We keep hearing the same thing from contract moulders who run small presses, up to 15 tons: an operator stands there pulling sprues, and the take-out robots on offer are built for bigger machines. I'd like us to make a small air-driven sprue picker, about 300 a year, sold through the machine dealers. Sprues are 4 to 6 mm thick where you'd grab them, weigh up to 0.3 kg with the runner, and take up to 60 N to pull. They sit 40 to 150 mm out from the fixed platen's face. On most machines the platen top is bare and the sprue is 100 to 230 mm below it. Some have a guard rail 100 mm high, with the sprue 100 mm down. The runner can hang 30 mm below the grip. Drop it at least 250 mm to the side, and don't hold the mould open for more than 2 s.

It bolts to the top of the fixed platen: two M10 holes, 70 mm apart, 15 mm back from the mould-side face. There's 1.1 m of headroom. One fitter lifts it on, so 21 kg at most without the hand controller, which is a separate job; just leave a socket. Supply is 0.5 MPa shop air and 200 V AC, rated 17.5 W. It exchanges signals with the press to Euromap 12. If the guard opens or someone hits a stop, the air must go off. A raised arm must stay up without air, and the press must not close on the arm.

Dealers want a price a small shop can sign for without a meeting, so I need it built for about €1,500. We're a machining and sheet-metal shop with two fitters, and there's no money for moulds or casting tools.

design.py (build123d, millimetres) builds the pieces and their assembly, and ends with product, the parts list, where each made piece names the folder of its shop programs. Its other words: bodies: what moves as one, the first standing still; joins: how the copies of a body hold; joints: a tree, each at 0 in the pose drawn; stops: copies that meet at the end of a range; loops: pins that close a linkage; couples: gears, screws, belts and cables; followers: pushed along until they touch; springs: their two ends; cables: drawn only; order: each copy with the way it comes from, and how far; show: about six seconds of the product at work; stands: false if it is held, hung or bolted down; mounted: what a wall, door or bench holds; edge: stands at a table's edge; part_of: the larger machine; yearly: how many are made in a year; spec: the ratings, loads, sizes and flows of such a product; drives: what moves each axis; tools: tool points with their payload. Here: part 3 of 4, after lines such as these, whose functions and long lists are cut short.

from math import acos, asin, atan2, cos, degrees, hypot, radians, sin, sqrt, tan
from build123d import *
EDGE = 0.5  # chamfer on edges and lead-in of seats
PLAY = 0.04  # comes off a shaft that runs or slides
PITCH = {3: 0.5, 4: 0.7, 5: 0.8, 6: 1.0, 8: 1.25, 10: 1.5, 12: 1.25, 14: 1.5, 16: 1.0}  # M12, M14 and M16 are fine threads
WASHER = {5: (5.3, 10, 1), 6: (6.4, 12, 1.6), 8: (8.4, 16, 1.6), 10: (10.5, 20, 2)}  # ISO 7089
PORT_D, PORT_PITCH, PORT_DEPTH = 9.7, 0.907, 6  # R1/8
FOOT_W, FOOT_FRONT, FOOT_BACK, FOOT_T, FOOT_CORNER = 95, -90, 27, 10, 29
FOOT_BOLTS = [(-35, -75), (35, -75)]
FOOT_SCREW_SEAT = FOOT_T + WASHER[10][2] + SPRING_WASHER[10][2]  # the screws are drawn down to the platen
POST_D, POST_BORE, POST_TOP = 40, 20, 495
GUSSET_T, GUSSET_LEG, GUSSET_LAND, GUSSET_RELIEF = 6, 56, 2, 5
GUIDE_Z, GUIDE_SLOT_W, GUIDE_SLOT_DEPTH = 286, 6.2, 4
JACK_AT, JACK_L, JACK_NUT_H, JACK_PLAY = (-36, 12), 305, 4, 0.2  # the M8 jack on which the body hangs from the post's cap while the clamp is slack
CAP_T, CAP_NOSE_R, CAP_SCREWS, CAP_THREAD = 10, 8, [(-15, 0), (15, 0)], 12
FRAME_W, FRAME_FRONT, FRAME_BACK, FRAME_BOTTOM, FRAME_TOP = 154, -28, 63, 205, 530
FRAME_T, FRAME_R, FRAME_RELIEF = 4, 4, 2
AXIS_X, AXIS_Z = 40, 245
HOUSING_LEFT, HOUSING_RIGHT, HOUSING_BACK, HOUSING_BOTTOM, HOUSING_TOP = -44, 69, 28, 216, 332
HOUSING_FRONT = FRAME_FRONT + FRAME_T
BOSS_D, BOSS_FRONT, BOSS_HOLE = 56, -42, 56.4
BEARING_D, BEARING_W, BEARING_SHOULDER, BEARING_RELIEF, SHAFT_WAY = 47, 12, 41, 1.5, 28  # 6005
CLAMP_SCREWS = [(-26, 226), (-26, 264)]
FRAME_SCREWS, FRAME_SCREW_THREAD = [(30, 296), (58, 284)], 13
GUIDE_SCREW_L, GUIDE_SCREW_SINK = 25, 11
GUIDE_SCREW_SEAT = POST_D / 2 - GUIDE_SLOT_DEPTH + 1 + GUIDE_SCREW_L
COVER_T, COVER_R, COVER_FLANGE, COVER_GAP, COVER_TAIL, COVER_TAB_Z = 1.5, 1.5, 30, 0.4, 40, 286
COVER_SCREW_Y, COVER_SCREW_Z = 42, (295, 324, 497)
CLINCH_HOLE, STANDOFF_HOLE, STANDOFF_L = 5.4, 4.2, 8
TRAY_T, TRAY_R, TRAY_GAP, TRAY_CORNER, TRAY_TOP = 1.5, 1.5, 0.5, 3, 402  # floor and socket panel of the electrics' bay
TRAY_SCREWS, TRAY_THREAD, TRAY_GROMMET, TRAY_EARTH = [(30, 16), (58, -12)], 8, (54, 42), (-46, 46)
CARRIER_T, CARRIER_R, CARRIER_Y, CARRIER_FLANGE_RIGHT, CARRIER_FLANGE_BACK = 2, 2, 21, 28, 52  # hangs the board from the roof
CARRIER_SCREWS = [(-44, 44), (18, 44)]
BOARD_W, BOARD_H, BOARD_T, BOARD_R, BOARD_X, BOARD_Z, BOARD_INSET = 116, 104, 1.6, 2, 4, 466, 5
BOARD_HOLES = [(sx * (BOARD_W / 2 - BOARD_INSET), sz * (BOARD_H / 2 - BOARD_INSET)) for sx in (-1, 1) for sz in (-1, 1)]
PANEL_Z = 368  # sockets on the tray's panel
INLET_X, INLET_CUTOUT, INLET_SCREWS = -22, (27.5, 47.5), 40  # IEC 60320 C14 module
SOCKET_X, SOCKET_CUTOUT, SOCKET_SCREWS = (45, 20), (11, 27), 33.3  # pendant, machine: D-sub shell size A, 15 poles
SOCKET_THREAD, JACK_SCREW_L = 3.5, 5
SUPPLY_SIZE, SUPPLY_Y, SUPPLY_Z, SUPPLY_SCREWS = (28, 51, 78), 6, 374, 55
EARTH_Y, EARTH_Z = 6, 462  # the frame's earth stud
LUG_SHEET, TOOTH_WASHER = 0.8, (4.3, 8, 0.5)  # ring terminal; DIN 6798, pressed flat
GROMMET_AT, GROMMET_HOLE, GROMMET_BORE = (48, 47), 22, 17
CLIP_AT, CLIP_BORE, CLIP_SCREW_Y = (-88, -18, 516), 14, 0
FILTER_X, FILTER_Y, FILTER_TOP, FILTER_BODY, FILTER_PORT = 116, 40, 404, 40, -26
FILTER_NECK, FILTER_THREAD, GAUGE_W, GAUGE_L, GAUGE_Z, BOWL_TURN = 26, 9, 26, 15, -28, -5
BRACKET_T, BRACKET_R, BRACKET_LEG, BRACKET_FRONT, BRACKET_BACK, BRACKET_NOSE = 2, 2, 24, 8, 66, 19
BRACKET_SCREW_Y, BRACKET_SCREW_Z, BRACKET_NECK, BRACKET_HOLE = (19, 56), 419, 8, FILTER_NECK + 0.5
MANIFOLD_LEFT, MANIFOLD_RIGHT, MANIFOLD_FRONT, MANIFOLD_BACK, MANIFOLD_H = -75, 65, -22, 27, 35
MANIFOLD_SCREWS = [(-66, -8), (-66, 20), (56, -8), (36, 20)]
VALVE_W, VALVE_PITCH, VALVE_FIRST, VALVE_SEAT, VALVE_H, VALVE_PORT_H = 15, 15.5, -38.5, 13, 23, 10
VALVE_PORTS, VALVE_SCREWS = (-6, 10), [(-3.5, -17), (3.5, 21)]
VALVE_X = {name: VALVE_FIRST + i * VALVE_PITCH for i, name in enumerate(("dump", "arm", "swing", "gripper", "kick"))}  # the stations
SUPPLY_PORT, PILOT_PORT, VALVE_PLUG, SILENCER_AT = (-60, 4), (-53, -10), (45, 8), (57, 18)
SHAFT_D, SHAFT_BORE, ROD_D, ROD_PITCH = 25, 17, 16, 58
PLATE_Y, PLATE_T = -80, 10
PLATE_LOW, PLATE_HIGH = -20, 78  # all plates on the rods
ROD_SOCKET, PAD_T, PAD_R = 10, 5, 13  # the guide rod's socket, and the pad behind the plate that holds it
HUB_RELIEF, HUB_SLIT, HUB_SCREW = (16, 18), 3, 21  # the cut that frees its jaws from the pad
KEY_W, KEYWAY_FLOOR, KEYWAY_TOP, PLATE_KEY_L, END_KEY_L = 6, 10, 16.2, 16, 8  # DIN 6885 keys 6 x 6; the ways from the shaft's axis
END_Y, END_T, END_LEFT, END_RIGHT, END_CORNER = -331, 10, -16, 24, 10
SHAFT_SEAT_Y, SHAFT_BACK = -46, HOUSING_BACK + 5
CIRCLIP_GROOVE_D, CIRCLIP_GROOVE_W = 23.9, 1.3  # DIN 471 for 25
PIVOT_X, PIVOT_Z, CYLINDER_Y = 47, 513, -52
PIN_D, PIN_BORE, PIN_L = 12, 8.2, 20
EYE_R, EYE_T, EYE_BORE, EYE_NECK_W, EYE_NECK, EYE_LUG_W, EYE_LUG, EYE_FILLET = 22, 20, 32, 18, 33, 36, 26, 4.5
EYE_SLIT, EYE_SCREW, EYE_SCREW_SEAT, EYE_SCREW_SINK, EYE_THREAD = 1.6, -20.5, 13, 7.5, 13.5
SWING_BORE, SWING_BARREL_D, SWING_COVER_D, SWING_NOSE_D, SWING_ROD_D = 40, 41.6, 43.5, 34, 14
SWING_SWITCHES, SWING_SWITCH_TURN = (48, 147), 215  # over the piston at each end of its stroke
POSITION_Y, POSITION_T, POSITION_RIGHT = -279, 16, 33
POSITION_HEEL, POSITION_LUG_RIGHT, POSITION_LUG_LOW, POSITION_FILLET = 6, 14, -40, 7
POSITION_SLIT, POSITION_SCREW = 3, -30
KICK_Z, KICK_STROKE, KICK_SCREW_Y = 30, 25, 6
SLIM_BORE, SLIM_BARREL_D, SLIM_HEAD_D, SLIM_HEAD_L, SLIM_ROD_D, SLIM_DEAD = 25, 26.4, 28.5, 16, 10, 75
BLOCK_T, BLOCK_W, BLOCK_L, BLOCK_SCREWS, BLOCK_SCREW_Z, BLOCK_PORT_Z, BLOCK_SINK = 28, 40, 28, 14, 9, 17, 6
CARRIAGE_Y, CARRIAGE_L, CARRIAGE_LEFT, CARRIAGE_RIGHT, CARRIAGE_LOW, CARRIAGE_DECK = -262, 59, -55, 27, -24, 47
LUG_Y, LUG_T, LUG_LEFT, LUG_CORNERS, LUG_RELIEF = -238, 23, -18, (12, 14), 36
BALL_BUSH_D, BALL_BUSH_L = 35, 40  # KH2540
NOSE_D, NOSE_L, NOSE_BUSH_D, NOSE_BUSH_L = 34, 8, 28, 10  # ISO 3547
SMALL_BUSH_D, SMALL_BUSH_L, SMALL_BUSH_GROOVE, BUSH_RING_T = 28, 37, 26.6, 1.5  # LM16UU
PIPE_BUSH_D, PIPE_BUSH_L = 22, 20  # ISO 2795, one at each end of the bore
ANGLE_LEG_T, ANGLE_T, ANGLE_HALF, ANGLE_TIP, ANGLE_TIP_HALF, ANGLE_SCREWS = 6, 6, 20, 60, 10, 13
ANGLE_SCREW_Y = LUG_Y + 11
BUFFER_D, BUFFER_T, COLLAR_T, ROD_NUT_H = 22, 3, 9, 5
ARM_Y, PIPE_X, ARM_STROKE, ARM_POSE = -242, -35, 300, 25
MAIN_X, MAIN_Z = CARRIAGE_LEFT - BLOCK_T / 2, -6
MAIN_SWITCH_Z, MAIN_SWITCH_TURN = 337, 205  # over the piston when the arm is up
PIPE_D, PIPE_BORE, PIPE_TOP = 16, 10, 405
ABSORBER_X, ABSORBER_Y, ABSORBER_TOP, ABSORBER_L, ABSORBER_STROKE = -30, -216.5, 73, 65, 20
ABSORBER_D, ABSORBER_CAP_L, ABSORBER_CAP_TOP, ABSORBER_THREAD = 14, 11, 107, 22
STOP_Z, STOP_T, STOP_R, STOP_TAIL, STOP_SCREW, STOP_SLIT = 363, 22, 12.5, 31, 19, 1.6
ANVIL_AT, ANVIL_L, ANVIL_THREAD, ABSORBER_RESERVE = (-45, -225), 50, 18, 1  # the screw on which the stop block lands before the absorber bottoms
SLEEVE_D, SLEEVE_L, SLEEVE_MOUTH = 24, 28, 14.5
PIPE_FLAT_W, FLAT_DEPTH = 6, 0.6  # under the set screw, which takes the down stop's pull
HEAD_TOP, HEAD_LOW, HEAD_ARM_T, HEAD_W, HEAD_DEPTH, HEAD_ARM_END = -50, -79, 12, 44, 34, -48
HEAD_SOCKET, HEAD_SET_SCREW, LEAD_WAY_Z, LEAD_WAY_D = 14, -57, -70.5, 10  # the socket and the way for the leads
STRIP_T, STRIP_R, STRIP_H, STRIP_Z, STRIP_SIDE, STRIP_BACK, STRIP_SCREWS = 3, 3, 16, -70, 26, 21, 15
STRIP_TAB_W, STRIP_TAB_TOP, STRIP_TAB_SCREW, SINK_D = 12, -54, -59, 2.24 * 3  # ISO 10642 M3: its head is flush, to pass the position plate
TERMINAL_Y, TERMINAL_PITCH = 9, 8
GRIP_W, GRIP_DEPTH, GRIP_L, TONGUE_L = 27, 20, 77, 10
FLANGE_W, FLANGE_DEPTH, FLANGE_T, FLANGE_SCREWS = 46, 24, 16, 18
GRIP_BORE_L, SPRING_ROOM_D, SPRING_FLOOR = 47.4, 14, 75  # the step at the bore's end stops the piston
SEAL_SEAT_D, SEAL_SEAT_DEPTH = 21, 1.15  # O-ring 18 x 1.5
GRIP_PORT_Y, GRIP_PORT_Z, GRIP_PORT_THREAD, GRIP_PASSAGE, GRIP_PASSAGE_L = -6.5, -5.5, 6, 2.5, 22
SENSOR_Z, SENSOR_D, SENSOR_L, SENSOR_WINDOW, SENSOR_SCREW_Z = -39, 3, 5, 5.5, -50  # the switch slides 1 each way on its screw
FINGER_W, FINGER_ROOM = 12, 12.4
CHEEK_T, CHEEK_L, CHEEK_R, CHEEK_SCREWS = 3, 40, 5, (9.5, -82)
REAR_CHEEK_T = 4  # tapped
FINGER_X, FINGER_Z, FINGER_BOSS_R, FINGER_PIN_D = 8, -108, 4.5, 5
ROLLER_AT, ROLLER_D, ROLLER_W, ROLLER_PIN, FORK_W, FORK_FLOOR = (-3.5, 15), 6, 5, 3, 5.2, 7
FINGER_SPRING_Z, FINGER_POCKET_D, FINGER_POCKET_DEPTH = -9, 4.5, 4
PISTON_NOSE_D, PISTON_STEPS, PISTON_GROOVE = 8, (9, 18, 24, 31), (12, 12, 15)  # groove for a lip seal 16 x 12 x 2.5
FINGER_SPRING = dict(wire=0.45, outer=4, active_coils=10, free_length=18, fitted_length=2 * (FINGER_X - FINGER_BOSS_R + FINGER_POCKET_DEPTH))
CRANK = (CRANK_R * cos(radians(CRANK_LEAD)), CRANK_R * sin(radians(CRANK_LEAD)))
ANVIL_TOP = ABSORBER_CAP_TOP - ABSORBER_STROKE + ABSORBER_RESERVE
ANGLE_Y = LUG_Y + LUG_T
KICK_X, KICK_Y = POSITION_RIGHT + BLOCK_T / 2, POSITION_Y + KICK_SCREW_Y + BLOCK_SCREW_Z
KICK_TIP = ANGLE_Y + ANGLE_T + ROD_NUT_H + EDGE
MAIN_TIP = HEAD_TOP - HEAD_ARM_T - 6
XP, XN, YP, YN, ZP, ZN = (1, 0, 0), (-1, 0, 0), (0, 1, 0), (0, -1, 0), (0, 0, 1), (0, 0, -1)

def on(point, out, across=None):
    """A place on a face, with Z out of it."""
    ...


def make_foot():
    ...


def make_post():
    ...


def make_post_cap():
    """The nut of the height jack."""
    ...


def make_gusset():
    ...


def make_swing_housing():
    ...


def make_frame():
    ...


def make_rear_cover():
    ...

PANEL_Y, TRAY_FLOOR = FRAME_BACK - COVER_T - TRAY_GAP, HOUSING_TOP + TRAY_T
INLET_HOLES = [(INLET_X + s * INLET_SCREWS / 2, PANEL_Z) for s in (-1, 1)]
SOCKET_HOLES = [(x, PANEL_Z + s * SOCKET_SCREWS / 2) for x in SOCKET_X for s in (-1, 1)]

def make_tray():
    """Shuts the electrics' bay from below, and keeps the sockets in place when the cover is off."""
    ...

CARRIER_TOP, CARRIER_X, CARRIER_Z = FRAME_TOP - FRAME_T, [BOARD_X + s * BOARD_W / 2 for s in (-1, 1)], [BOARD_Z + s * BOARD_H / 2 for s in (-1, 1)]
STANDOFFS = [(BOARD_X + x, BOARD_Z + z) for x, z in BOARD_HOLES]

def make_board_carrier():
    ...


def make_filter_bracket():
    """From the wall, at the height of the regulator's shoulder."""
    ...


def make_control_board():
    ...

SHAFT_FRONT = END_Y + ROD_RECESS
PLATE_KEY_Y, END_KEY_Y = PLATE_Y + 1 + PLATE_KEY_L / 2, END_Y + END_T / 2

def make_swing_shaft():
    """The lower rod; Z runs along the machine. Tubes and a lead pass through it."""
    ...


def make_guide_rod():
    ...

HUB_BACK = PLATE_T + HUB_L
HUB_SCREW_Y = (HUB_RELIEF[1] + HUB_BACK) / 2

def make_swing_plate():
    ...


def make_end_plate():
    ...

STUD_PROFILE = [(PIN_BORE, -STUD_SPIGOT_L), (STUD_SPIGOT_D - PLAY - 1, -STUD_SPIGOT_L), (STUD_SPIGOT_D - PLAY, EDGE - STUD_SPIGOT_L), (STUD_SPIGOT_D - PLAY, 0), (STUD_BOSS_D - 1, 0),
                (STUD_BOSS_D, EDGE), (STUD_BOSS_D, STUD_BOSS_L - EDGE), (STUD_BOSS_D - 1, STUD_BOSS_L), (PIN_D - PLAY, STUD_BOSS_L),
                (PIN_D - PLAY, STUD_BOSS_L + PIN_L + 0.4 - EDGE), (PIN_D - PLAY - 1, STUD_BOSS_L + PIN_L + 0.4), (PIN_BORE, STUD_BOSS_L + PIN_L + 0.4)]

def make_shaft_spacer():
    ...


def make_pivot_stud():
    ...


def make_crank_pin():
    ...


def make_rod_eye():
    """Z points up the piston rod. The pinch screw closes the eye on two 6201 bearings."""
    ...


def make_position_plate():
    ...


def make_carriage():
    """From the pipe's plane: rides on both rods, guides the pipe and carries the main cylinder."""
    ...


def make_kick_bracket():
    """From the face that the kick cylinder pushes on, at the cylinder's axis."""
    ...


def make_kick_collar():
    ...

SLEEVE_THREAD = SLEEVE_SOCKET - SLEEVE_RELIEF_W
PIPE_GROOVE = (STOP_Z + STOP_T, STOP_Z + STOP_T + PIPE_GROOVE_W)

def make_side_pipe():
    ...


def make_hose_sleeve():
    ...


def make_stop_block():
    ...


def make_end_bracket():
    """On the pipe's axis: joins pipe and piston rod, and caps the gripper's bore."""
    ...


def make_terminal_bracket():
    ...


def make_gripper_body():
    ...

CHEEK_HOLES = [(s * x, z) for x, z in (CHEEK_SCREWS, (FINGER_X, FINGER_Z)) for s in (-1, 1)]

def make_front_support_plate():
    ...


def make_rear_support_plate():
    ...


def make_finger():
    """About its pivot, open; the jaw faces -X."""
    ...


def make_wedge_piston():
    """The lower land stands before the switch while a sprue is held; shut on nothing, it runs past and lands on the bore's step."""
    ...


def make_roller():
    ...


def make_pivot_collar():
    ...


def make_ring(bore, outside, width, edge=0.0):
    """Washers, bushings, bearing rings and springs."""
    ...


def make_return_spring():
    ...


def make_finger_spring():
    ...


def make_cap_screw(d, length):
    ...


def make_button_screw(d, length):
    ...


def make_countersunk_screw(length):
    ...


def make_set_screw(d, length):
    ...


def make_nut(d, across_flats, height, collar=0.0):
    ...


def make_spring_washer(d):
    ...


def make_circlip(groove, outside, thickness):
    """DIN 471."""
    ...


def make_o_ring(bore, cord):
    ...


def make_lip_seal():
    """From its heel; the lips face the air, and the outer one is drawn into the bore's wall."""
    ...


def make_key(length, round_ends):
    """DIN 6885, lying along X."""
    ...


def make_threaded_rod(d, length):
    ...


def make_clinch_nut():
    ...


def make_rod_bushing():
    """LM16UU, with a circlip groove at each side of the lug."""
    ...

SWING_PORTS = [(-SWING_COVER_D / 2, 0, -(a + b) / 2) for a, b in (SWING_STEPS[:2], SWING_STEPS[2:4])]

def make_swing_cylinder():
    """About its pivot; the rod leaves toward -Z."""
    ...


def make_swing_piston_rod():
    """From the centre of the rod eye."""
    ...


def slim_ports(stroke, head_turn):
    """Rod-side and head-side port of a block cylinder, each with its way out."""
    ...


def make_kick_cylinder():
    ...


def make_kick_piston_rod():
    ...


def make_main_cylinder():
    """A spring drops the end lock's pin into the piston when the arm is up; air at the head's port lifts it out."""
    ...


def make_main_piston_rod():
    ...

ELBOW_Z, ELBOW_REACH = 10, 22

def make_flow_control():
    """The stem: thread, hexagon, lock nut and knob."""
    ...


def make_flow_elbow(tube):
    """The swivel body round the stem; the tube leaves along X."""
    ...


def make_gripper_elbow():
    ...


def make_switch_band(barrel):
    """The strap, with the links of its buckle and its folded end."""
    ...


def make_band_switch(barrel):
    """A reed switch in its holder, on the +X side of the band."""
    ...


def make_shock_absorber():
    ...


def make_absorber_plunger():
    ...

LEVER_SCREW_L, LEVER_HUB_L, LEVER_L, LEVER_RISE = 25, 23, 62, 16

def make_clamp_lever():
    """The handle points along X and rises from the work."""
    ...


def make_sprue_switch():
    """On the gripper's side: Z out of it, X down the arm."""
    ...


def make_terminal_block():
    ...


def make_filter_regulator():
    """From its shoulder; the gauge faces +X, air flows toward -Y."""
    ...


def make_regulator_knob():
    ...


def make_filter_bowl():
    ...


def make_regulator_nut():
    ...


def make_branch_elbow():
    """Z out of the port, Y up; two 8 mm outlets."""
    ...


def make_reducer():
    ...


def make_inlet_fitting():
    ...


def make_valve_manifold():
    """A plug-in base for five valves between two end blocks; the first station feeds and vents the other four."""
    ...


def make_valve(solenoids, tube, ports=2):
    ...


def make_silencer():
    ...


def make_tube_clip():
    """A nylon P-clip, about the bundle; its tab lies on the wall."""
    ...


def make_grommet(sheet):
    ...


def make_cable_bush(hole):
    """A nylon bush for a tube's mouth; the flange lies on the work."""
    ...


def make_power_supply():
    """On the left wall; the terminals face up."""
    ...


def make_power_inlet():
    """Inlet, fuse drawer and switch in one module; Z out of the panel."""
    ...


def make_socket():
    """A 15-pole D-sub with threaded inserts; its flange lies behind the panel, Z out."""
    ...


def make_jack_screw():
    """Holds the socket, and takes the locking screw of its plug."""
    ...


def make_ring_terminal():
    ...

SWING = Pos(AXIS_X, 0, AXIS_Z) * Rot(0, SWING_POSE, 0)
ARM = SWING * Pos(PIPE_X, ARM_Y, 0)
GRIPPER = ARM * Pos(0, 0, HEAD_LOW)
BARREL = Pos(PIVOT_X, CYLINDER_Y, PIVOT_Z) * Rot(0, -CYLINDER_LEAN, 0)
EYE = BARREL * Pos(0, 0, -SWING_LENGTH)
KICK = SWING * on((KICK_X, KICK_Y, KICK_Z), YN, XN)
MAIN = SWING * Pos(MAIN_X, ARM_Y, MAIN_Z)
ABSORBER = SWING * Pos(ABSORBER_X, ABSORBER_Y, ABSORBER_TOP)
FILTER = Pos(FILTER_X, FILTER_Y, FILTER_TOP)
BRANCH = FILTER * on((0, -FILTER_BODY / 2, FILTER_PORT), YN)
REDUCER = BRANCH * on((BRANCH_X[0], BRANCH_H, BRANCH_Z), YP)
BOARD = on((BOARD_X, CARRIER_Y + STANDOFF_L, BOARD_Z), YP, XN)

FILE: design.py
JACK = on((*JACK_AT, HOUSING_BOTTOM - WASHER[8][2]), ZN)
FINGERS = [GRIPPER * Rot(0, 0, turn) * Pos(FINGER_X, 0, FINGER_Z) for turn in (0, 180)]
SWING_FLOW = [BARREL * on(p, XN, ZP) for p in SWING_PORTS]
KICK_FLOW = [KICK * on(p, out, way) for (p, out), way in zip(slim_ports(KICK_STROKE, 0), ((0, -0.1, 1), (0, 0.1, 1)))]
MAIN_FLOW = [MAIN * on(p, out, way) for (p, out), way in zip(slim_ports(ARM_STROKE, 90), ((0, -1, -0.2), (-0.3, 0, -1)))]
SWING_SWITCH = [BARREL * Pos(0, 0, -z) * Rot(0, 0, SWING_SWITCH_TURN) for z in SWING_SWITCHES]
MAIN_SWITCH = SWING * Pos(MAIN_X, ARM_Y, MAIN_SWITCH_Z) * Rot(0, 0, MAIN_SWITCH_TURN)
GRIP_ELBOW = GRIPPER * on((-FLANGE_W / 2, GRIP_PORT_Y, GRIP_PORT_Z), XN, ZN)
SENSOR = GRIPPER * on((GRIP_W / 2, 0, SENSOR_Z), XP, ZN)
TERMINAL = ARM * on((STRIP_SIDE + STRIP_T, TERMINAL_Y, STRIP_Z), XP, YP)
PIVOT_FRONT = FRAME_FRONT - STUD_PROFILE[-1][1]
WALLS = ((-FRAME_W / 2, XN), (FRAME_W / 2, XP))
EARTH_STUDS = [on((FRAME_T - FRAME_W / 2, EARTH_Y, EARTH_Z), XP, ZP), on((*TRAY_EARTH, TRAY_FLOOR), ZP)]
EARTH_LUGS = [stud * Pos(0, 0, TOOTH_WASHER[2] + i * LUG_SHEET) * Rot(0, 0, turn) for stud, turns in zip(EARTH_STUDS, ((0, 270), (90, 270))) for i, turn in enumerate(turns)]

if __name__ == "__main__":
    washer = {d: make_ring(*size) for d, size in WASHER.items()}
    rod_nut, lock_nut = make_nut(10, 16, ROD_NUT_H), make_nut(8, 13, 6.8, 2.4)
    flow_control, lever = make_flow_control(), make_clamp_lever()
    m3x8, m3x10, m4x8, m4x10 = (make_button_screw(*size) for size in ((3, 8), (3, 10), (4, 8), (4, 10)))
    finger, roller, set_screw, m5x30 = make_finger(), make_roller(), make_set_screw(6, 8), make_cap_screw(5, 30)
    assembly = Compound(children=[
        Location() * make_foot(),  # Foot-1
        Location() * make_post(),  # Post-1
        on((GUSSET_T / 2, (PLAY - POST_D) / 2, FOOT_T), XN, YN) * make_gusset(),  # Gusset-1
        *[Pos(x, y, FOOT_T) * washer[10] for x, y in FOOT_BOLTS],  # Washer M10
        *[Pos(x, y, FOOT_T + WASHER[10][2]) * make_spring_washer(10) for x, y in FOOT_BOLTS],  # Spring washer M10
        *[Pos(x, y, FOOT_SCREW_SEAT) * make_cap_screw(10, FOOT_SCREW_SEAT) for x, y in FOOT_BOLTS],  # Foot screw

        Location() * make_swing_housing(),  # Swing housing-1
        on((GUIDE_SCREW_SEAT, 0, GUIDE_Z), XP) * make_cap_screw(6, GUIDE_SCREW_L),  # Guide screw-1
        Pos(0, 0, POST_TOP) * make_post_cap(),  # Post cap-1
        *[Pos(x, y, POST_TOP + CAP_T) * make_cap_screw(5, 20) for x, y in CAP_SCREWS],  # Cap screw
        JACK * Pos(0, 0, 2 * JACK_NUT_H + 1) * make_threaded_rod(8, JACK_L),  # Jack rod-1
        *[JACK * Pos(0, 0, i * JACK_NUT_H) * make_nut(8, 13, JACK_NUT_H) for i in (0, 1)],  # Jack nut
        *[on((AXIS_X, y, AXIS_Z), YP) * make_ring(32, BEARING_D, BEARING_W, 0.3) for y in (BOSS_FRONT, HOUSING_BACK - BEARING_W)],  # Swing bearing outer ring
        *[on((AXIS_X, y, AXIS_Z), YP) * make_ring(SHAFT_D, 32, BEARING_W) for y in (BOSS_FRONT, HOUSING_BACK - BEARING_W)],  # Swing bearing inner ring
        Location() * make_frame(),  # Frame-1
        *[on((x, FRAME_FRONT, z), YN) * washer[6] for x, z in CLAMP_SCREWS + FRAME_SCREWS],  # Washer M6
        *[on((x, FRAME_FRONT - 1.6, z), YN) * make_cap_screw(6, 50) for x, z in CLAMP_SCREWS],  # Post clamp screw
        *[on((x, FRAME_FRONT - 1.6, z), YN) * make_cap_screw(6, 16) for x, z in FRAME_SCREWS],  # Frame screw
        Pos(FRAME_T - FRAME_W / 2, SUPPLY_Y, SUPPLY_Z) * make_power_supply(),  # Power supply-1
        *[on((-FRAME_W / 2, SUPPLY_Y, SUPPLY_Z + s * SUPPLY_SCREWS / 2), XN) * m3x8 for s in (-1, 1)],  # Screw M3x8
        *[stud * make_ring(*TOOTH_WASHER) for stud in EARTH_STUDS],  # Toothed washer
        *[lug * make_ring_terminal() for lug in EARTH_LUGS],  # Earth terminal
        *[lug * Pos(0, 0, LUG_SHEET) * make_nut(4, 7, 3.2) for lug in EARTH_LUGS[1::2]],  # Earth nut
        on((-FRAME_W / 2, EARTH_Y, EARTH_Z), XN) * m4x10,  # Screw M4x10-1
        Pos(*GROMMET_AT, FRAME_TOP) * make_grommet(FRAME_T),  # Grommet-1
        Pos(*CLIP_AT) * make_tube_clip(),  # Tube clip-1
        on((-FRAME_W / 2 - 3, CLIP_SCREW_Y, CLIP_AT[2]), XN) * m4x8,  # Screw M4x8-1

        Location() * make_rear_cover(),  # Rear cover-1
        *[on((x - out[0] * (FRAME_T + COVER_GAP + COVER_T), COVER_SCREW_Y, z), (-out[0], 0, 0)) * make_clinch_nut() for x, out in WALLS for z in COVER_SCREW_Z],  # Clinch nut
        *[on((x, COVER_SCREW_Y, z), out) * m4x8 for x, out in WALLS for z in COVER_SCREW_Z],  # Screw M4x8
        Location() * make_tray(),  # Tray-1
        on((*TRAY_EARTH, HOUSING_TOP), ZN) * m4x8,  # Screw M4x8-8
        *[Pos(x, y, TRAY_FLOOR) * m4x8 for x, y in TRAY_SCREWS],  # Screw M4x8
        Pos(*TRAY_GROMMET, TRAY_FLOOR) * make_grommet(TRAY_T),  # Tray grommet-1
        on((INLET_X, PANEL_Y, PANEL_Z), YP, XN) * make_power_inlet(),  # Power inlet-1
        *[on((x, PANEL_Y + 3, z), YP) * m3x10 for x, z in INLET_HOLES],  # Inlet screw
        on((SOCKET_X[0], PANEL_Y - TRAY_T, PANEL_Z), YP, XN) * make_socket(),  # Pendant socket-1
        on((SOCKET_X[1], PANEL_Y - TRAY_T, PANEL_Z), YP, XN) * make_socket(),  # Machine socket-1
        *[on((x, PANEL_Y, z), YP) * make_jack_screw() for x, z in SOCKET_HOLES],  # Jack screw
        *[on((x, PANEL_Y - TRAY_T, z), YN) * make_nut(3, 5.5, 2.4, 1.6) for x, z in INLET_HOLES],  # Lock nut M3
        Location() * make_board_carrier(),  # Board carrier-1
        *[on((x, y, CARRIER_TOP - CARRIER_T), ZN) * make_clinch_nut() for x, y in CARRIER_SCREWS],  # Clinch nut
        *[Pos(x, y, FRAME_TOP) * m4x8 for x, y in CARRIER_SCREWS],  # Screw M4x8
        *[on((x, CARRIER_Y, z), YP) * make_ring(3, STANDOFF_HOLE, STANDOFF_L) for x, z in STANDOFFS],  # Standoff
        BOARD * make_control_board(),  # Control board-1
        *[BOARD * Pos(x, y, BOARD_T) * m3x8 for x, y in BOARD_HOLES],  # Screw M3x8

        Pos(0, 0, FRAME_TOP) * make_valve_manifold(),  # Valve manifold-1
        *[Pos(x, y, FRAME_TOP + 12) * make_cap_screw(4, 16) for x, y in MANIFOLD_SCREWS],  # Manifold screw
        Pos(VALVE_X["dump"], 0, FRAME_TOP + VALVE_SEAT) * make_valve(1, 0, 0),  # Dump valve-1
        Pos(VALVE_X["arm"], 0, FRAME_TOP + VALVE_SEAT) * make_valve(1, 6),  # Arm valve-1
        Pos(VALVE_X["swing"], 0, FRAME_TOP + VALVE_SEAT) * make_valve(2, 6),  # Swing valve-1
        Pos(VALVE_X["gripper"], 0, FRAME_TOP + VALVE_SEAT) * make_valve(1, 4, 1),  # Gripper valve-1
        Pos(VALVE_X["kick"], 0, FRAME_TOP + VALVE_SEAT) * make_valve(1, 4),  # Kick valve-1
        *[Pos(x + dx, y, FRAME_TOP + VALVE_SEAT + VALVE_H - 4) * make_cap_screw(3, 25) for x in VALVE_X.values() for dx, y in VALVE_SCREWS],  # Valve screw
        Pos(*SILENCER_AT, FRAME_TOP + MANIFOLD_H) * make_silencer(),  # Silencer-1
        Pos(FRAME_W / 2, 0, FILTER_TOP) * make_filter_bracket(),  # Filter bracket-1
        *[on((FRAME_W / 2 + BRACKET_T, y, BRACKET_SCREW_Z), XP) * make_button_screw(4, 6) for y in BRACKET_SCREW_Y],  # Screw M4x6
        FILTER * make_filter_regulator(),  # Filter regulator-1
        FILTER * make_regulator_knob(),  # Regulator knob-1
        FILTER * make_filter_bowl(),  # Filter bowl-1
        FILTER * Pos(0, 0, BRACKET_T) * make_regulator_nut(),  # Regulator nut-1
        BRANCH * make_branch_elbow(),  # Branch elbow-1
        REDUCER * make_reducer(),  # Reducer fitting-1
        FILTER * on((0, FILTER_BODY / 2, FILTER_PORT), YP) * make_inlet_fitting(),  # Inlet fitting-1

        SWING * on((0, 0, 0), YP) * make_swing_shaft(),  # Swing shaft-1
        *[SWING * on((0, y, 0), out) * make_cable_bush(SHAFT_BORE) for y, out in ((SHAFT_FRONT, YN), (SHAFT_BACK, YP))],  # Shaft cable bush
        SWING * on((0, 0, ROD_PITCH), YP) * make_guide_rod(),  # Guide rod-1
        SWING * Pos(0, PLATE_Y, 0) * make_swing_plate(),  # Swing plate-1
        SWING * Pos(0, END_Y, 0) * make_end_plate(),  # End plate-1
        SWING * on((0, PLATE_Y + HUB_BACK, 0), YP) * make_shaft_spacer(),  # Shaft spacer-1
        SWING * on((0, HOUSING_BACK, 0), YP) * make_circlip(CIRCLIP_GROOVE_D, 29, 1.2),  # Shaft circlip-1

        SWING * on((-KEYWAY_FLOOR, PLATE_KEY_Y, 0), XN) * make_key(PLATE_KEY_L, True),  # Swing plate key-1
        SWING * on((HUB_SCREW, PLATE_Y + HUB_SCREW_Y, PLATE_LOW), ZN) * make_cap_screw(8, 35),  # Hub screw-1
        SWING * on((KEYWAY_FLOOR, END_KEY_Y, 0), XP) * make_key(END_KEY_L, False),  # End plate key-1
        SWING * on((KEYWAY_FLOOR + KEY_W + 8, END_KEY_Y, 0), XP) * set_screw,  # Set screw M6-1
        SWING * on(((ROD_D - PLAY) / 2 + 8, END_KEY_Y, ROD_PITCH), XP) * set_screw,  # Set screw M6-2
        SWING * on((0, PLATE_Y + PLATE_T + PAD_T, ROD_PITCH), YP) * make_button_screw(8, 20),  # Guide rod screw-1
        SWING * on((CRANK[0], PLATE_Y + PLATE_T, CRANK[1]), YP) * make_crank_pin(),  # Crank pin-1
        SWING * on((CRANK[0], PLATE_Y, CRANK[1]), YN) * washer[8],  # Washer M8-1
        SWING * on((CRANK[0], PLATE_Y - 1.6, CRANK[1]), YN) * make_spring_washer(8),  # Spring washer M8-1
        SWING * on((CRANK[0], PLATE_Y - 3.6, CRANK[1]), YN) * make_cap_screw(8, 55),  # Crank screw-1
        SWING * on((CRANK[0], CYLINDER_Y + EYE_T / 2, CRANK[1]), YP) * washer[8],  # Washer M8-2
        SWING * on((CRANK[0], CYLINDER_Y + EYE_T / 2 + 1.6, CRANK[1]), YP) * lock_nut,  # Lock nut M8-1
        *[EYE * on((0, y, 0), YP) * make_ring(PIN_D, 18, EYE_T / 2) for y in (-EYE_T / 2, 0)],  # Eye bearing inner ring
        *[EYE * on((0, y, 0), YP) * make_ring(18, EYE_BORE, EYE_T / 2, 0.3) for y in (-EYE_T / 2, 0)],  # Eye bearing outer ring
        EYE * make_rod_eye(),  # Rod eye-1
        EYE * on((EYE_SCREW_SEAT, 0, EYE_SCREW), XP) * make_cap_screw(4, 25),  # Screw M4x25-1
        EYE * Pos(0, 0, EYE_NECK) * make_nut(12, 18, 6),  # Eye nut-1
        EYE * make_swing_piston_rod(),  # Swing piston rod-1
        BARREL * make_swing_cylinder(),  # Swing cylinder-1
        *[place * Pos(0, 0, -4) * make_switch_band(SWING_BARREL_D) for place in SWING_SWITCH],  # Swing switch band
        *[place * make_band_switch(SWING_BARREL_D) for place in SWING_SWITCH],  # Swing switch
        on((PIVOT_X, FRAME_FRONT, PIVOT_Z), YN) * make_pivot_stud(),  # Pivot stud-1
        on((PIVOT_X, PIVOT_FRONT, PIVOT_Z), YN) * washer[8],  # Washer M8-3
        on((PIVOT_X, PIVOT_FRONT - 1.6, PIVOT_Z), YN) * make_button_screw(8, 55),  # Pivot screw-1
        on((PIVOT_X, HOUSING_FRONT, PIVOT_Z), YP) * washer[8],  # Washer M8-4
        on((PIVOT_X, HOUSING_FRONT + 1.6, PIVOT_Z), YP) * lock_nut,  # Lock nut M8-2
        *[Pos(*JACK_AT, z) * washer[8] for z in (HOUSING_BOTTOM - WASHER[8][2], HOUSING_TOP)],  # Washer M8
        Pos(*JACK_AT, HOUSING_TOP + WASHER[8][2] + JACK_PLAY) * lock_nut,  # Lock nut M8-3
        *[place * flow_control for place in SWING_FLOW + MAIN_FLOW + KICK_FLOW],  # Flow control
        *[place * make_flow_elbow(6) for place in SWING_FLOW + MAIN_FLOW],  # Flow elbow 6
        *[place * make_flow_elbow(4) for place in KICK_FLOW],  # Flow elbow 4

        SWING * Pos(0, POSITION_Y, 0) * make_position_plate(),  # Position plate-1
        SWING * on((POSITION_LUG_RIGHT, POSITION_Y + POSITION_T / 2, POSITION_SCREW), XP, YN) * lever,  # Clamp lever-1
        KICK * make_kick_cylinder(),  # Kick cylinder-1
        KICK * make_kick_piston_rod(),  # Kick piston rod-1
        *[place * on((BLOCK_SINK - BLOCK_T / 2, s * BLOCK_SCREWS, BLOCK_SCREW_Z), XN) * m5x30 for place in (KICK, MAIN) for s in (-1, 1)],  # Cylinder screw
        SWING * on((KICK_X, ANGLE_Y - BUFFER_T - COLLAR_T, KICK_Z), YN) * rod_nut,  # Rod nut-1
        SWING * on((KICK_X, ANGLE_Y - BUFFER_T, KICK_Z), YN) * make_kick_collar(),  # Kick collar-1
        SWING * on((KICK_X, ANGLE_Y, KICK_Z), YN) * make_ring(SLIM_ROD_D + 0.2, BUFFER_D, BUFFER_T),  # Kick buffer-1
        SWING * on((KICK_X, ANGLE_Y + ANGLE_T, KICK_Z), YP) * rod_nut,  # Rod nut-2
        SWING * Pos(KICK_X, ANGLE_Y, KICK_Z) * make_kick_bracket(),  # Kick bracket-1
        *[SWING * on((CARRIAGE_RIGHT + ANGLE_LEG_T, ANGLE_SCREW_Y, KICK_Z + s * ANGLE_SCREWS), XP) * washer[5] for s in (-1, 1)],  # Washer M5
        *[SWING * on((CARRIAGE_RIGHT + ANGLE_LEG_T + 1, ANGLE_SCREW_Y, KICK_Z + s * ANGLE_SCREWS), XP) * make_cap_screw(5, 14) for s in (-1, 1)],  # Bracket screw
        SWING * Pos(0, ARM_Y, 0) * make_carriage(),  # Carriage-1
        SWING * on((0, CARRIAGE_Y - NOSE_L, 0), YP) * make_ring(SHAFT_D, NOSE_BUSH_D + 0.06, NOSE_BUSH_L, EDGE),  # Nose bush-1
        SWING * on((0, CARRIAGE_Y + CARRIAGE_L, 0), YN) * make_ring(SHAFT_D, BALL_BUSH_D, BALL_BUSH_L, EDGE),  # Shaft bushing-1
        SWING * on((0, LUG_Y - (SMALL_BUSH_L - LUG_T) / 2, ROD_PITCH), YP) * make_rod_bushing(),  # Rod bushing-1
        *[SWING * on((0, y, ROD_PITCH), YP, XN) * make_circlip(SMALL_BUSH_GROOVE, 32.5, BUSH_RING_T) for y in (LUG_Y - BUSH_RING_T, LUG_Y + LUG_T)],  # Bushing circlip
        *[ARM * Pos(0, 0, z) * make_ring(PIPE_D, PIPE_BUSH_D + 0.05, PIPE_BUSH_L, EDGE) for z in (CARRIAGE_LOW, CARRIAGE_DECK - PIPE_BUSH_L)],  # Pipe bushing

        MAIN * make_main_cylinder(),  # Main cylinder-1
        MAIN * make_main_piston_rod(),  # Main piston rod-1
        MAIN_SWITCH * Pos(0, 0, -4) * make_switch_band(SLIM_BARREL_D),  # Arm switch band-1
        MAIN_SWITCH * make_band_switch(SLIM_BARREL_D),  # Arm switch-1
        ABSORBER * make_shock_absorber(),  # Shock absorber-1
        ABSORBER * make_absorber_plunger(),  # Absorber plunger-1
        ABSORBER * Pos(0, 0, CARRIAGE_DECK - ABSORBER_TOP) * Rot(0, 0, 30) * make_nut(ABSORBER_D, 17, 5),  # Absorber nut-1
        SWING * Pos(*ANVIL_AT, ANVIL_TOP - 6) * make_cap_screw(6, ANVIL_L),  # Stop screw-1
        SWING * Pos(*ANVIL_AT, CARRIAGE_DECK) * make_nut(6, 10, 5.2),  # Stop nut-1
        ARM * make_side_pipe(),  # Side pipe-1
        ARM * Pos(0, 0, STOP_Z) * make_stop_block(),  # Stop block-1
        ARM * on((STOP_R, STOP_SCREW, STOP_Z + STOP_T / 2), XP, ZP) * lever,  # Clamp lever-2
        ARM * Pos(0, 0, STOP_Z + STOP_T) * make_hose_sleeve(),  # Hose sleeve-1
        ARM * make_end_bracket(),  # End bracket-1
        ARM * on((0, HEAD_DEPTH / 2, LEAD_WAY_Z), YP) * make_cable_bush(LEAD_WAY_D),  # Arm cable bush-1
        *[SWING * Pos(MAIN_X, ARM_Y, z) * Rot(0, 0, 30) * rod_nut for z in (HEAD_TOP, HEAD_TOP - HEAD_ARM_T - ROD_NUT_H)],  # Rod nut
        ARM * on((0, FLAT_DEPTH - PIPE_D / 2 - 10, HEAD_SET_SCREW), YN) * make_set_screw(5, 10),  # Set screw M5-1
        ARM * Pos(0, 0, STRIP_Z) * make_terminal_bracket(),  # Terminal bracket-1
        *[ARM * on((s * STRIP_SCREWS, -HEAD_DEPTH / 2 - STRIP_T, STRIP_Z), YN) * m4x10 for s in (-1, 1)],  # Screw M4x10
        ARM * on((STRIP_SCREWS, -HEAD_DEPTH / 2 - STRIP_T, STRIP_TAB_SCREW), YN) * make_countersunk_screw(8),  # Tab screw-1
        TERMINAL * make_terminal_block(),  # Terminal block-1
        *[TERMINAL * Pos(s * TERMINAL_PITCH / 2, 0, 7) * make_cap_screw(3, 10) for s in (-1, 1)],  # Terminal screw

        GRIPPER * make_gripper_body(),  # Gripper body-1
        *[GRIPPER * on((s * FLANGE_SCREWS, 0, -FLANGE_T), ZN) * make_cap_screw(4, 25) for s in (-1, 1)],  # Screw M4x25
        GRIPPER * Pos(0, 0, -SEAL_SEAT_DEPTH / 2) * make_o_ring(SEAL_SEAT_D - 3, 1.5),  # Flange seal-1
        GRIPPER * make_wedge_piston(),  # Wedge piston-1
        GRIPPER * Pos(0, 0, -PISTON_GROOVE[2]) * make_lip_seal(),  # Piston seal-1
        GRIPPER * Pos(0, 0, -SPRING_FLOOR) * make_return_spring(),  # Return spring-1
        GRIPPER * on((0, -FINGER_ROOM / 2, 0), YN) * make_front_support_plate(),  # Front support plate-1
        GRIPPER * on((0, FINGER_ROOM / 2 + REAR_CHEEK_T, 0), YN) * make_rear_support_plate(),  # Rear support plate-1
        *[GRIPPER * on((x, -FINGER_ROOM / 2 - CHEEK_T, z), YN) * make_button_screw(3, 20) for x, z in CHEEK_HOLES],  # Support screw
        *[place * on((0, -FINGER_ROOM / 2, 0), YP) * make_pivot_collar() for place in FINGERS],  # Pivot collar
        *[place * finger for place in FINGERS],  # Finger
        *[place * on((ROLLER_AT[0], -ROLLER_W / 2, ROLLER_AT[1]), YP) * roller for place in FINGERS],  # Roller
        *[place * on((ROLLER_AT[0], -FINGER_W / 2, ROLLER_AT[1]), YP) * make_ring(0, ROLLER_PIN, FINGER_W, 0.3) for place in FINGERS],  # Roller pin
        GRIPPER * on((-FINGER_SPRING["fitted_length"] / 2, 0, FINGER_Z + FINGER_SPRING_Z), XP) * make_finger_spring(),  # Finger spring-1
        GRIP_ELBOW * make_gripper_elbow(),  # Gripper elbow-1
        SENSOR * make_sprue_switch(),  # Sprue switch-1
        SENSOR * Pos(SENSOR_Z - SENSOR_SCREW_Z, 0, 4) * m3x10,  # Switch screw-1
    ])

ALUMINIUM, SHAFTING = "aluminium 6061-T6", "hardened shaft steel"
SATIN, GREY, NICKEL, PLATED = "#b2b5c4 anodised aluminium", "#a9abb8 paint", "nickel", "#a59a90 nickel"


def made(folder, material, finish, **more):
    return {"folder": folder, "material": material, "finish": finish, **more}


def bought(name, finish, material, grams, *threads, **more):
    return {"bought": name, "finish": finish, "material": material, "grams": grams, **({"threads": list(threads)} if threads else {}), **more}


def standard(name, finish="zinc steel", **more):
    return {"bought": name, "finish": finish, **more}


def female(d, pitch, point, out, depth):
    return {"male": False, "d": d, "pitch": pitch, "from": list(point), "to": list(Vector(point) - Vector(out) * depth)}


def male(d, pitch, z0, z1):
    return {"male": True, "d": d, "pitch": pitch, "from": [0, 0, z0], "to": [0, 0, z1]}


def ports(places):
    return [female(PORT_D, PORT_PITCH, point, out, PORT_DEPTH + 0.5) for point, out in places]


SOCKET_INSERTS = [female(3, 0.5, (0, s * SOCKET_SCREWS / 2, 0), ZP, SOCKET_THREAD) for s in (-1, 1)]
PORT_THREAD = male(PORT_D, PORT_PITCH, 0, -PORT_DEPTH)
SWING_CYLINDER = "air cylinder 40 bore x 100 stroke, pivot mount, cushioned, 0.5 MPa"
KICK_CYLINDER = "air cylinder 25 bore x 25 stroke, block mount, 0.5 MPa"
MAIN_CYLINDER = "air cylinder 25 bore x 300 stroke, block mount, cushioned, spring-applied end lock at the head, 0.5 MPa"
FLOW_CONTROL = "meter-out flow control, R1/8 elbow"
AIR_UNIT = "filter regulator with gauge, 40 mm body, R1/8, 0.05 to 0.85 MPa"
SWING_REED, ARM_REED = (f"reed switch 24 V with band clamp for a {bore} bore cylinder" for bore in (SWING_BORE, SLIM_BORE))
DAMPER = "shock absorber M14x1.5, 20 stroke, with return spring and lock nut"

pieces = {
    "Foot": made("foot", "mild steel S235", "#57504a nickel"),
    "Post": made("post", "mild steel S235", PLATED),
    "Gusset": made("gusset", "mild steel S235", PLATED),
    "Post cap": made("post_cap", "mild steel S235", "zinc steel"),
    "Swing housing": made("swing_housing", ALUMINIUM, "black anodised"),
    "Frame": made("frame", "mild steel S235", GREY),
    "Rear cover": made("rear_cover", "steel DC01", GREY),
    "Tray": made("tray", "steel DC01", "zinc steel"),
    "Board carrier": made("board_carrier", "steel DC01", "zinc steel"),
    "Filter bracket": made("filter_bracket", "steel DC01", "zinc steel"),
    "Control board": made("control_board", "FR4", "green plastic"),
    "Swing shaft": made("swing_shaft", SHAFTING, "steel"),
    "Guide rod": made("guide_rod", SHAFTING, "steel"),
    "Swing plate": made("swing_plate", ALUMINIUM, SATIN),
    "End plate": made("end_plate", ALUMINIUM, SATIN),
    "Shaft spacer": made("shaft_spacer", "free-cutting steel 11SMnPb30", "blackened steel"),
    "Pivot stud": made("pivot_stud", "steel C45", "blackened steel"),
    "Crank pin": made("crank_pin", "steel C45", "blackened steel"),
    "Rod eye": made("rod_eye", "steel C45", "blackened steel"),
    "Position plate": made("position_plate", ALUMINIUM, SATIN),
    "Carriage": made("carriage", ALUMINIUM, SATIN, threads=[female(ABSORBER_D, PITCH[ABSORBER_D], (ABSORBER_X, ABSORBER_Y - ARM_Y, CARRIAGE_DECK), ZP, ABSORBER_THREAD)]),
    "Kick bracket": made("kick_bracket", ALUMINIUM, SATIN),
    "Kick collar": made("kick_collar", "free-cutting steel 11SMnPb30", "zinc steel"),
    "Side pipe": made("side_pipe", SHAFTING, "steel", threads=[male(PIPE_D, PITCH[PIPE_D], PIPE_TOP, PIPE_GROOVE[1])]),
    "Hose sleeve": made("hose_sleeve", "acetal (POM)", "white plastic", threads=[female(PIPE_D, PITCH[PIPE_D], (0, 0, 0), ZN, SLEEVE_THREAD)]),
    "Stop block": made("stop_block", ALUMINIUM, "black anodised"),
    "End bracket": made("end_bracket", ALUMINIUM, SATIN),
    "Terminal bracket": made("terminal_bracket", "steel DC01", "zinc steel"),
    "Gripper body": made("gripper_body", ALUMINIUM, "black anodised"),
    "Front support plate": made("front_support_plate", "mild steel S235", "blackened steel"),
    "Rear support plate": made("rear_support_plate", "mild steel S235", "blackened steel"),
    "Finger": made("finger", "alloy steel 42CrMo4", "steel"),
    "Wedge piston": made("wedge_piston", "case-hardening steel 16MnCr5", "steel"),
    "Roller": made("roller", "bearing steel 100Cr6", "steel"),
    "Pivot collar": made("pivot_collar", "phosphor bronze", "bronze"),
    "Return spring": made("return_spring", "spring steel", "steel"),
    "Finger spring": made("finger_spring", "stainless steel 304", "stainless steel"),

    "Swing cylinder": bought(SWING_CYLINDER, "stainless steel", "stainless steel 304", 560, *ports([(p, XN) for p in SWING_PORTS])),
    "Swing piston rod": bought(SWING_CYLINDER, "chrome", "steel C45", 300, male(12, 1.25, EYE_NECK + 16, EYE_NECK - 13)),
    "Kick cylinder": bought(KICK_CYLINDER, "stainless steel", "stainless steel 304", 190, *ports(slim_ports(KICK_STROKE, 0))),
    "Kick piston rod": bought(KICK_CYLINDER, "chrome", "steel C45", 85, male(10, 1.25, KICK_Y - KICK_TIP + 40, KICK_Y - KICK_TIP)),
    "Main cylinder": bought(MAIN_CYLINDER, "stainless steel", "stainless steel 304", 320, *ports(slim_ports(ARM_STROKE, 90))),
    "Main piston rod": bought(MAIN_CYLINDER, "chrome", "steel C45", 250, male(10, 1.25, MAIN_TIP - MAIN_Z + 28, MAIN_TIP - MAIN_Z)),
    "Shock absorber": bought(DAMPER, NICKEL, "steel C45", 60, male(ABSORBER_D, 1.5, -8, -ABSORBER_L)),
    "Absorber plunger": bought(DAMPER, "black plastic", "steel C45", 8),
    "Absorber nut": bought(DAMPER, NICKEL, "steel C45", 4, female(ABSORBER_D, 1.5, (0, 0, 5), ZP, 5)),
    "Flow control": bought(FLOW_CONTROL, NICKEL, "brass C360", 14, PORT_THREAD),
    "Flow elbow 6": bought(FLOW_CONTROL, "black plastic", "PBT-GF30", 4),
    "Flow elbow 4": bought(FLOW_CONTROL, "black plastic", "PBT-GF30", 3),
    "Gripper elbow": bought("push-in elbow M5, 4 mm tube", "black plastic", "PBT-GF30", 4, male(5, 0.8, 0, -4)),
    "Filter regulator": bought(AIR_UNIT, "#e4e0d8 plastic", "aluminium A380", 130, male(FILTER_NECK, 1.5, 0, FILTER_THREAD),
                               *ports([((0, s * FILTER_BODY / 2, FILTER_PORT), (0, s, 0)) for s in (-1, 1)])),
    "Regulator knob": bought(AIR_UNIT, "#a4a6ac plastic", "acetal (POM)", 8),
    "Filter bowl": bought(AIR_UNIT, "#a9b0b8 plastic", "PC", 35),
    "Regulator nut": bought("panel nut M26x1.5", "#a4a6ac plastic", "acetal (POM)", 3, female(FILTER_NECK, 1.5, (0, 0, 6), ZP, 6)),
    "Branch elbow": bought("push-in branch elbow R1/8, two 8 mm tubes", "black plastic", "PBT-GF30", 28, PORT_THREAD),
    "Reducer fitting": bought("push-in plug adapter, 8 to 4 mm tube", "black plastic", "PBT-GF30", 4),
    "Inlet fitting": bought("push-in fitting R1/8, 8 mm tube", NICKEL, "brass C360", 14, PORT_THREAD),
    "Valve manifold": bought("plug-in valve manifold, 5 stations, external pilot", "#d6d5d2 plastic", "aluminium A380", 380, *ports([((*SILENCER_AT, MANIFOLD_H), ZP)]),
                             *[female(3, 0.5, (x + dx, y, VALVE_SEAT), ZP, 9) for x in VALVE_X.values() for dx, y in VALVE_SCREWS]),
    "Dump valve": bought("3/2 soft-start and exhaust solenoid valve 24 V 1 W, venting when off", "#e2e1de plastic", "aluminium A380", 75),
    "Arm valve": bought("5/2 solenoid valve 24 V 1 W, 6 mm tubes", "#e2e1de plastic", "aluminium A380", 75),
    "Swing valve": bought("5/2 double solenoid valve 24 V 1 W, 6 mm tubes", "#e2e1de plastic", "aluminium A380", 90),
    "Gripper valve": bought("3/2 solenoid valve 24 V 1 W, 4 mm tube", "#e2e1de plastic", "aluminium A380", 70),
    "Kick valve": bought("5/2 solenoid valve 24 V 1 W, 4 mm tubes", "#e2e1de plastic", "aluminium A380", 75),
    "Silencer": bought("exhaust silencer R1/8", "black plastic", "HDPE", 3, PORT_THREAD),
    "Swing switch": bought(SWING_REED, "#55555c plastic", "PBT-GF30", 9),
    "Swing switch band": bought(SWING_REED, "stainless steel", "stainless spring steel 301", 4, flexible=True),
    "Arm switch": bought(ARM_REED, "#55555c plastic", "PBT-GF30", 9),
    "Arm switch band": bought(ARM_REED, "stainless steel", "stainless spring steel 301", 3, flexible=True),
    "Sprue switch": bought("inductive proximity switch 24 V, flat, two-wire, 0.8 mm range", "#3a3a3e plastic", "PBT-GF30", 5),
    "Terminal block": bought("terminal strip, 3 poles, 8 mm pitch", "#d9dadc plastic", "PA6", 6),
    "Power supply": bought("enclosed power supply 200 V AC to 24 V DC 25 W, with terminal cover", "aluminium", "aluminium 5052-H32", 200,
                           *[female(3, 0.5, (0, 0, s * SUPPLY_SCREWS / 2), XN, 5) for s in (-1, 1)]),
    "Power inlet": bought("IEC C14 inlet with mains switch and 1 A fuse, 250 V, insulated tabs", "black plastic", "PA6 V0", 35),
    "Pendant socket": bought("D-sub socket, 15 poles, M3 inserts", NICKEL, "steel DC01", 10, *SOCKET_INSERTS),
    "Machine socket": bought("D-sub plug, 15 poles, M3 inserts", NICKEL, "steel DC01", 10, *SOCKET_INSERTS),
    "Jack screw": bought("D-sub jack screw M3x5", NICKEL, "brass C360", 1, male(3, 0.5, 0, -JACK_SCREW_L)),
    "Earth terminal": bought("ring terminal M4 for the earth wire", "tin", "copper", 1),
    "Grommet": bought("rubber grommet for a 22 hole in 4 mm plate", "black rubber", "rubber NBR", 2),
    "Tray grommet": bought("rubber grommet for a 22 hole in 1.5 mm sheet", "black rubber", "rubber NBR", 2),
    "Shaft cable bush": bought("nylon cable bush for a 17 hole", "black plastic", "PA6", 1),
    "Arm cable bush": bought("nylon cable bush for a 10 hole", "black plastic", "PA6", 1),
    "Tube clip": bought("nylon P-clip 14", "white plastic", "PA6", 2),
    "Clamp lever": bought("adjustable clamp lever M6x25", "black paint", "zinc", 45, male(6, 1, 0, -LEVER_SCREW_L)),
    "Kick buffer": bought("urethane washer 10x22x3", "#7fa36a plastic", "TPU", 1),
    "Nose bush": bought("wrapped plain bush ISO 3547 25x28x10, steel back, PTFE lined", "steel", "steel DC01", 9),
    "Shaft bushing": bought("linear ball bushing KH2540PP", "steel", "bearing steel 100Cr6", 66),
    "Rod bushing": bought("linear ball bushing LM16UU", "blackened steel", "bearing steel 100Cr6", 69),
    "Pipe bushing": bought("oil-filled sintered bronze bush ISO 2795 16x22x20", "bronze", "sintered bronze", 24),
    "Shaft circlip": bought("circlip DIN 471 25", "blackened steel", "spring steel", 2, flexible=True),
    "Bushing circlip": bought("circlip DIN 471 28", "blackened steel", "spring steel", 3, flexible=True),
    "Swing bearing outer ring": standard("BEARING 6005", "steel"),
    "Swing bearing inner ring": standard("BEARING 6005", "steel"),
    "Eye bearing outer ring": standard("BEARING 6201", "steel"),
    "Eye bearing inner ring": standard("BEARING 6201", "steel"),
    "Flange seal": standard("ORING 18x1.5", "black rubber", material="rubber NBR"),
    "Piston seal": bought("pneumatic piston lip seal 16x12x2.5", "black rubber", "rubber NBR", 0.3),
    "Swing plate key": bought("parallel key DIN 6885 A 6x6x16", "steel", "steel C45", 4),
    "End plate key": bought("parallel key DIN 6885 B 6x6x8", "steel", "steel C45", 2),
    "Roller pin": standard("ISO2338 3x12", "steel"),
    # The foot screws go 15 or more into the platen, and are drawn only down to its face
    "Foot screw": bought("socket head screw M10, 10.9, in a length to suit the platen", "zinc steel", "alloy steel 42CrMo4", 30, male(10, 1.5, 0, -FOOT_SCREW_SEAT), hosted=True),
    # Set screws, rod nuts, and all screws on the moving links that have no lock nut are fitted with medium-strength thread lock.
    "Crank screw": standard("ISO4762 M8x55"),
    "Hub screw": standard("ISO4762 M8x35"),
    "Jack rod": standard(f"ROD M8x{JACK_L}"),
    "Jack nut": standard("ISO4035 M8"),
    "Stop screw": standard("ISO4762 M6x50"),
    "Stop nut": standard("ISO4032 M6"),
    "Cap screw": standard("ISO4762 M5x20"),
    "Post clamp screw": standard("ISO4762 M6x50"),
    "Guide screw": standard("ISO4762 M6x25"),
    "Frame screw": standard("ISO4762 M6x16"),
    "Cylinder screw": standard("ISO4762 M5x30"),
    "Bracket screw": standard("ISO4762 M5x14"),
    "Screw M4x25": standard("ISO4762 M4x25"),
    "Manifold screw": standard("ISO4762 M4x16"),
    "Valve screw": standard("ISO4762 M3x25"),
    "Terminal screw": standard("ISO4762 M3x10"),
    "Pivot screw": standard("ISO7380 M8x55"),
    "Guide rod screw": standard("ISO7380 M8x20"),
    "Screw M4x10": standard("ISO7380 M4x10"),
    "Screw M4x8": standard("ISO7380 M4x8"),
    "Screw M4x6": standard("ISO7380 M4x6"),
    "Screw M3x8": standard("ISO7380 M3x8"),
    "Tab screw": standard("ISO10642 M3x8"),
    "Inlet screw": standard("ISO7380 M3x10"),
    "Support screw": standard("ISO7380 M3x20"),
    "Switch screw": standard("ISO7380 M3x10"),
    "Set screw M6": standard("ISO4026 M6x8"),
    "Set screw M5": standard("ISO4026 M5x10"),
    "Rod nut": standard("ISO4035 M10x1.25"),
    "Eye nut": standard("ISO4035 M12x1.25"),
    "Lock nut M8": standard("ISO7040 M8"),
    "Lock nut M3": standard("ISO10511 M3"),
    "Earth nut": standard("ISO4032 M4"),
    "Toothed washer": bought("serrated lock washer DIN 6798 M4", "zinc steel", "spring steel", 0.2),
    "Clinch nut": standard("CLINCH M4"),
    "Standoff": standard("STANDOFF M3x8"),
    **{f"Washer M{d}": standard(f"ISO7089 M{d}") for d in (5, 6, 8, 10)},
    **{f"Spring washer M{d}": bought(f"spring washer DIN 127 M{d}", "zinc steel", "spring steel", 2) for d in (8, 10)},
}

# ================================================================ tubes and leads
def at(place, x, y, z):
    return (place * Pos(x, y, z)).position


def way(place, x, y, z):
    return at(place, x, y, z) - place.position


def run(body, place, *points, shift=(0, 0, 0)):
    """Points of a tube's way on one body."""
    return [(body, at(place, *p) + way(place, *shift), None) for p in points]


def mouth(body, place, point, out, leaving, straight=6):
    """A tube's end in a fitting, and its straight piece outside."""
    start, along = at(place, *point), way(place, *out)
    ends = [(body, start, along), (body, start + along * straight, along)]
    return ends if leaving else [(b, p, -d) for b, p, d in ends[::-1]]


def bend(body, place, start, heading, toward, radius, turn=90):
    """A tube's round bend that leaves its start along heading and turns toward one side."""
    start, heading, toward = Vector(start), Vector(heading), Vector(toward).normalized()
    return [(body, at(place, *(start + (heading * sin(a) + toward * (1 - cos(a))) * radius)), way(place, *(heading * cos(a) + toward * sin(a))))
            for a in map(radians, range(45, turn + 1, 45))]


def cable(d, finish, *parts):
    stops, through = [stop for part in parts for stop in part], []
    for i, (body, point, along) in enumerate(stops):
        if along is None:
            before, after = stops[max(i - 1, 0)][1], stops[min(i + 1, len(stops) - 1)][1]
            along = sum(((b - a).normalized() / (b - a).length ** 0.5 for a, b in ((before, point), (point, after)) if (b - a).length), Vector())
        through.append([body, [round(v, 2) for v in point], [round(v, 3) for v in along.normalized()]])
    return {"d": d, "finish": finish, "through": through}


def tie(body, place, radius, finish="black rubber"):
    """A cable tie round the Z of a place."""
    turns = [Rot(0, 0, angle) for angle in range(0, 361, 90)]
    return cable(2, finish, [(body, at(place * turn, radius, 0, 0), way(place * turn, 0, 1, 0)) for turn in turns])


def from_valve(valve, port_number):
    return mouth("body", WORLD, (VALVE_X[valve], VALVE_PORTS[port_number], FRAME_TOP + VALVE_SEAT + VALVE_H + VALVE_PORT_H), ZP, True, 3)


def to_elbow(body, place):
    return mouth(body, place, (ELBOW_REACH, 0, ELBOW_Z), XP, False)


def through_grommet(dx, dy):
    return [("body", Vector(GROMMET_AT[0] + dx, GROMMET_AT[1] + dy, z), Vector(ZN)) for z in (FRAME_TOP + 8, FRAME_TOP - 10)]


def through_clip(dx, dy):
    return [("body", Vector(CLIP_AT) + Vector(dx, dy, dz), Vector(ZN)) for dz in (12, -12)]


def through_shaft(dx, dz):
    """Down through the tray's grommet and forward through the swing shaft."""
    x, z = AXIS_X + dx, AXIS_Z + dz
    return [*[("body", Vector(TRAY_GROMMET[0] + dx, TRAY_GROMMET[1] - dz, TRAY_FLOOR + h), Vector(ZN)) for h in (8, -8)],
            ("body", Vector(x + 4, 42 - dz / 2, 285), None), ("body", Vector(x, 50 - dz / 2, z + 15), Vector(ZN)),
            ("body", Vector(x, SHAFT_BACK + 1, z), Vector(YN)), ("swing", Vector(x, SHAFT_FRONT, z), Vector(YN))]


def beside_board(y):
    return [("body", Vector(CARRIER_X[1] + 4.5, y, z), Vector(ZN)) for z in (470, 420)]


def to_board(x, z):
    return mouth("body", BOARD, (x, z, BOARD_T + 10), ZP, False, 1)


def to_lug(number):
    return mouth("body", EARTH_LUGS[number - 1], (0, -14, 2.4), YN, False, 1)


def to_supply(y, straight=3):
    return mouth("body", WORLD, (11 + FRAME_T - FRAME_W / 2, SUPPLY_Y + y, SUPPLY_Z + SUPPLY_SIZE[2] / 2 + 12), ZP, False, straight)


def from_inlet(dx, dz):
    return mouth("body", WORLD, (INLET_X + dx, PANEL_Y - 24, PANEL_Z + dz), YN, True, 2)


def backward(part):
    return [(body, point, None if along is None else -along) for body, point, along in part[::-1]]


WORLD = Location()
CLEAR_TUBE, BLUE_TUBE, GREY_TUBE, BLACK_LEAD, EARTH_WIRE = "#b4b9c8 plastic", "#8490b4 plastic", "#7c7a88 plastic", "black rubber", "#6fa832 plastic"
# The conduit arcs in front of the main cylinder and passes its head as the arm comes down
HOSE_ARC = [(-12, -362, 18), (-50, -382, 68), (-88, -375, 190), (-95, -363, 302)], [(-83, -345, 383), (-56, -336, 446), (-44, -294, 471), (-39, -251, 442)]
HOSE_TIES = [("swing", HOSE_ARC[0][0], (-0.5, -0.6, 0.6)), ("swing", HOSE_ARC[0][1], (-0.6, 0, 0.8)), ("swing", HOSE_ARC[0][2], (-0.2, 0.1, 1)),
             ("swing", HOSE_ARC[0][3], (0, 0.2, 1)), ("arm", HOSE_ARC[1][0], (0.3, 0.2, 0.9))]
HANGING_LOOP = [(-87, -24, 440), (-92, -95, 323), (-148, -166, 290)], [(-209, -205, -64), (-185, -226, -24)]
SLEEVE_TOP = STOP_Z + STOP_T + SLEEVE_L
TUBE_X, LEAD_X, TUBE_BEND, LEAD_BEND = -1.6, 2, 12, 9.5  # gripper tube and sprue lead, side by side in the pipe
LEADS_BACK, LEADS_TIE_ANGLE = 23, 65  # both are tied down close behind the end bracket, so that they pass the platen
LEADS_Y, LEADS_Z = LEADS_BACK - TUBE_BEND, LEAD_WAY_Z + 1 - TUBE_BEND  # the middle of their bend out of the bush
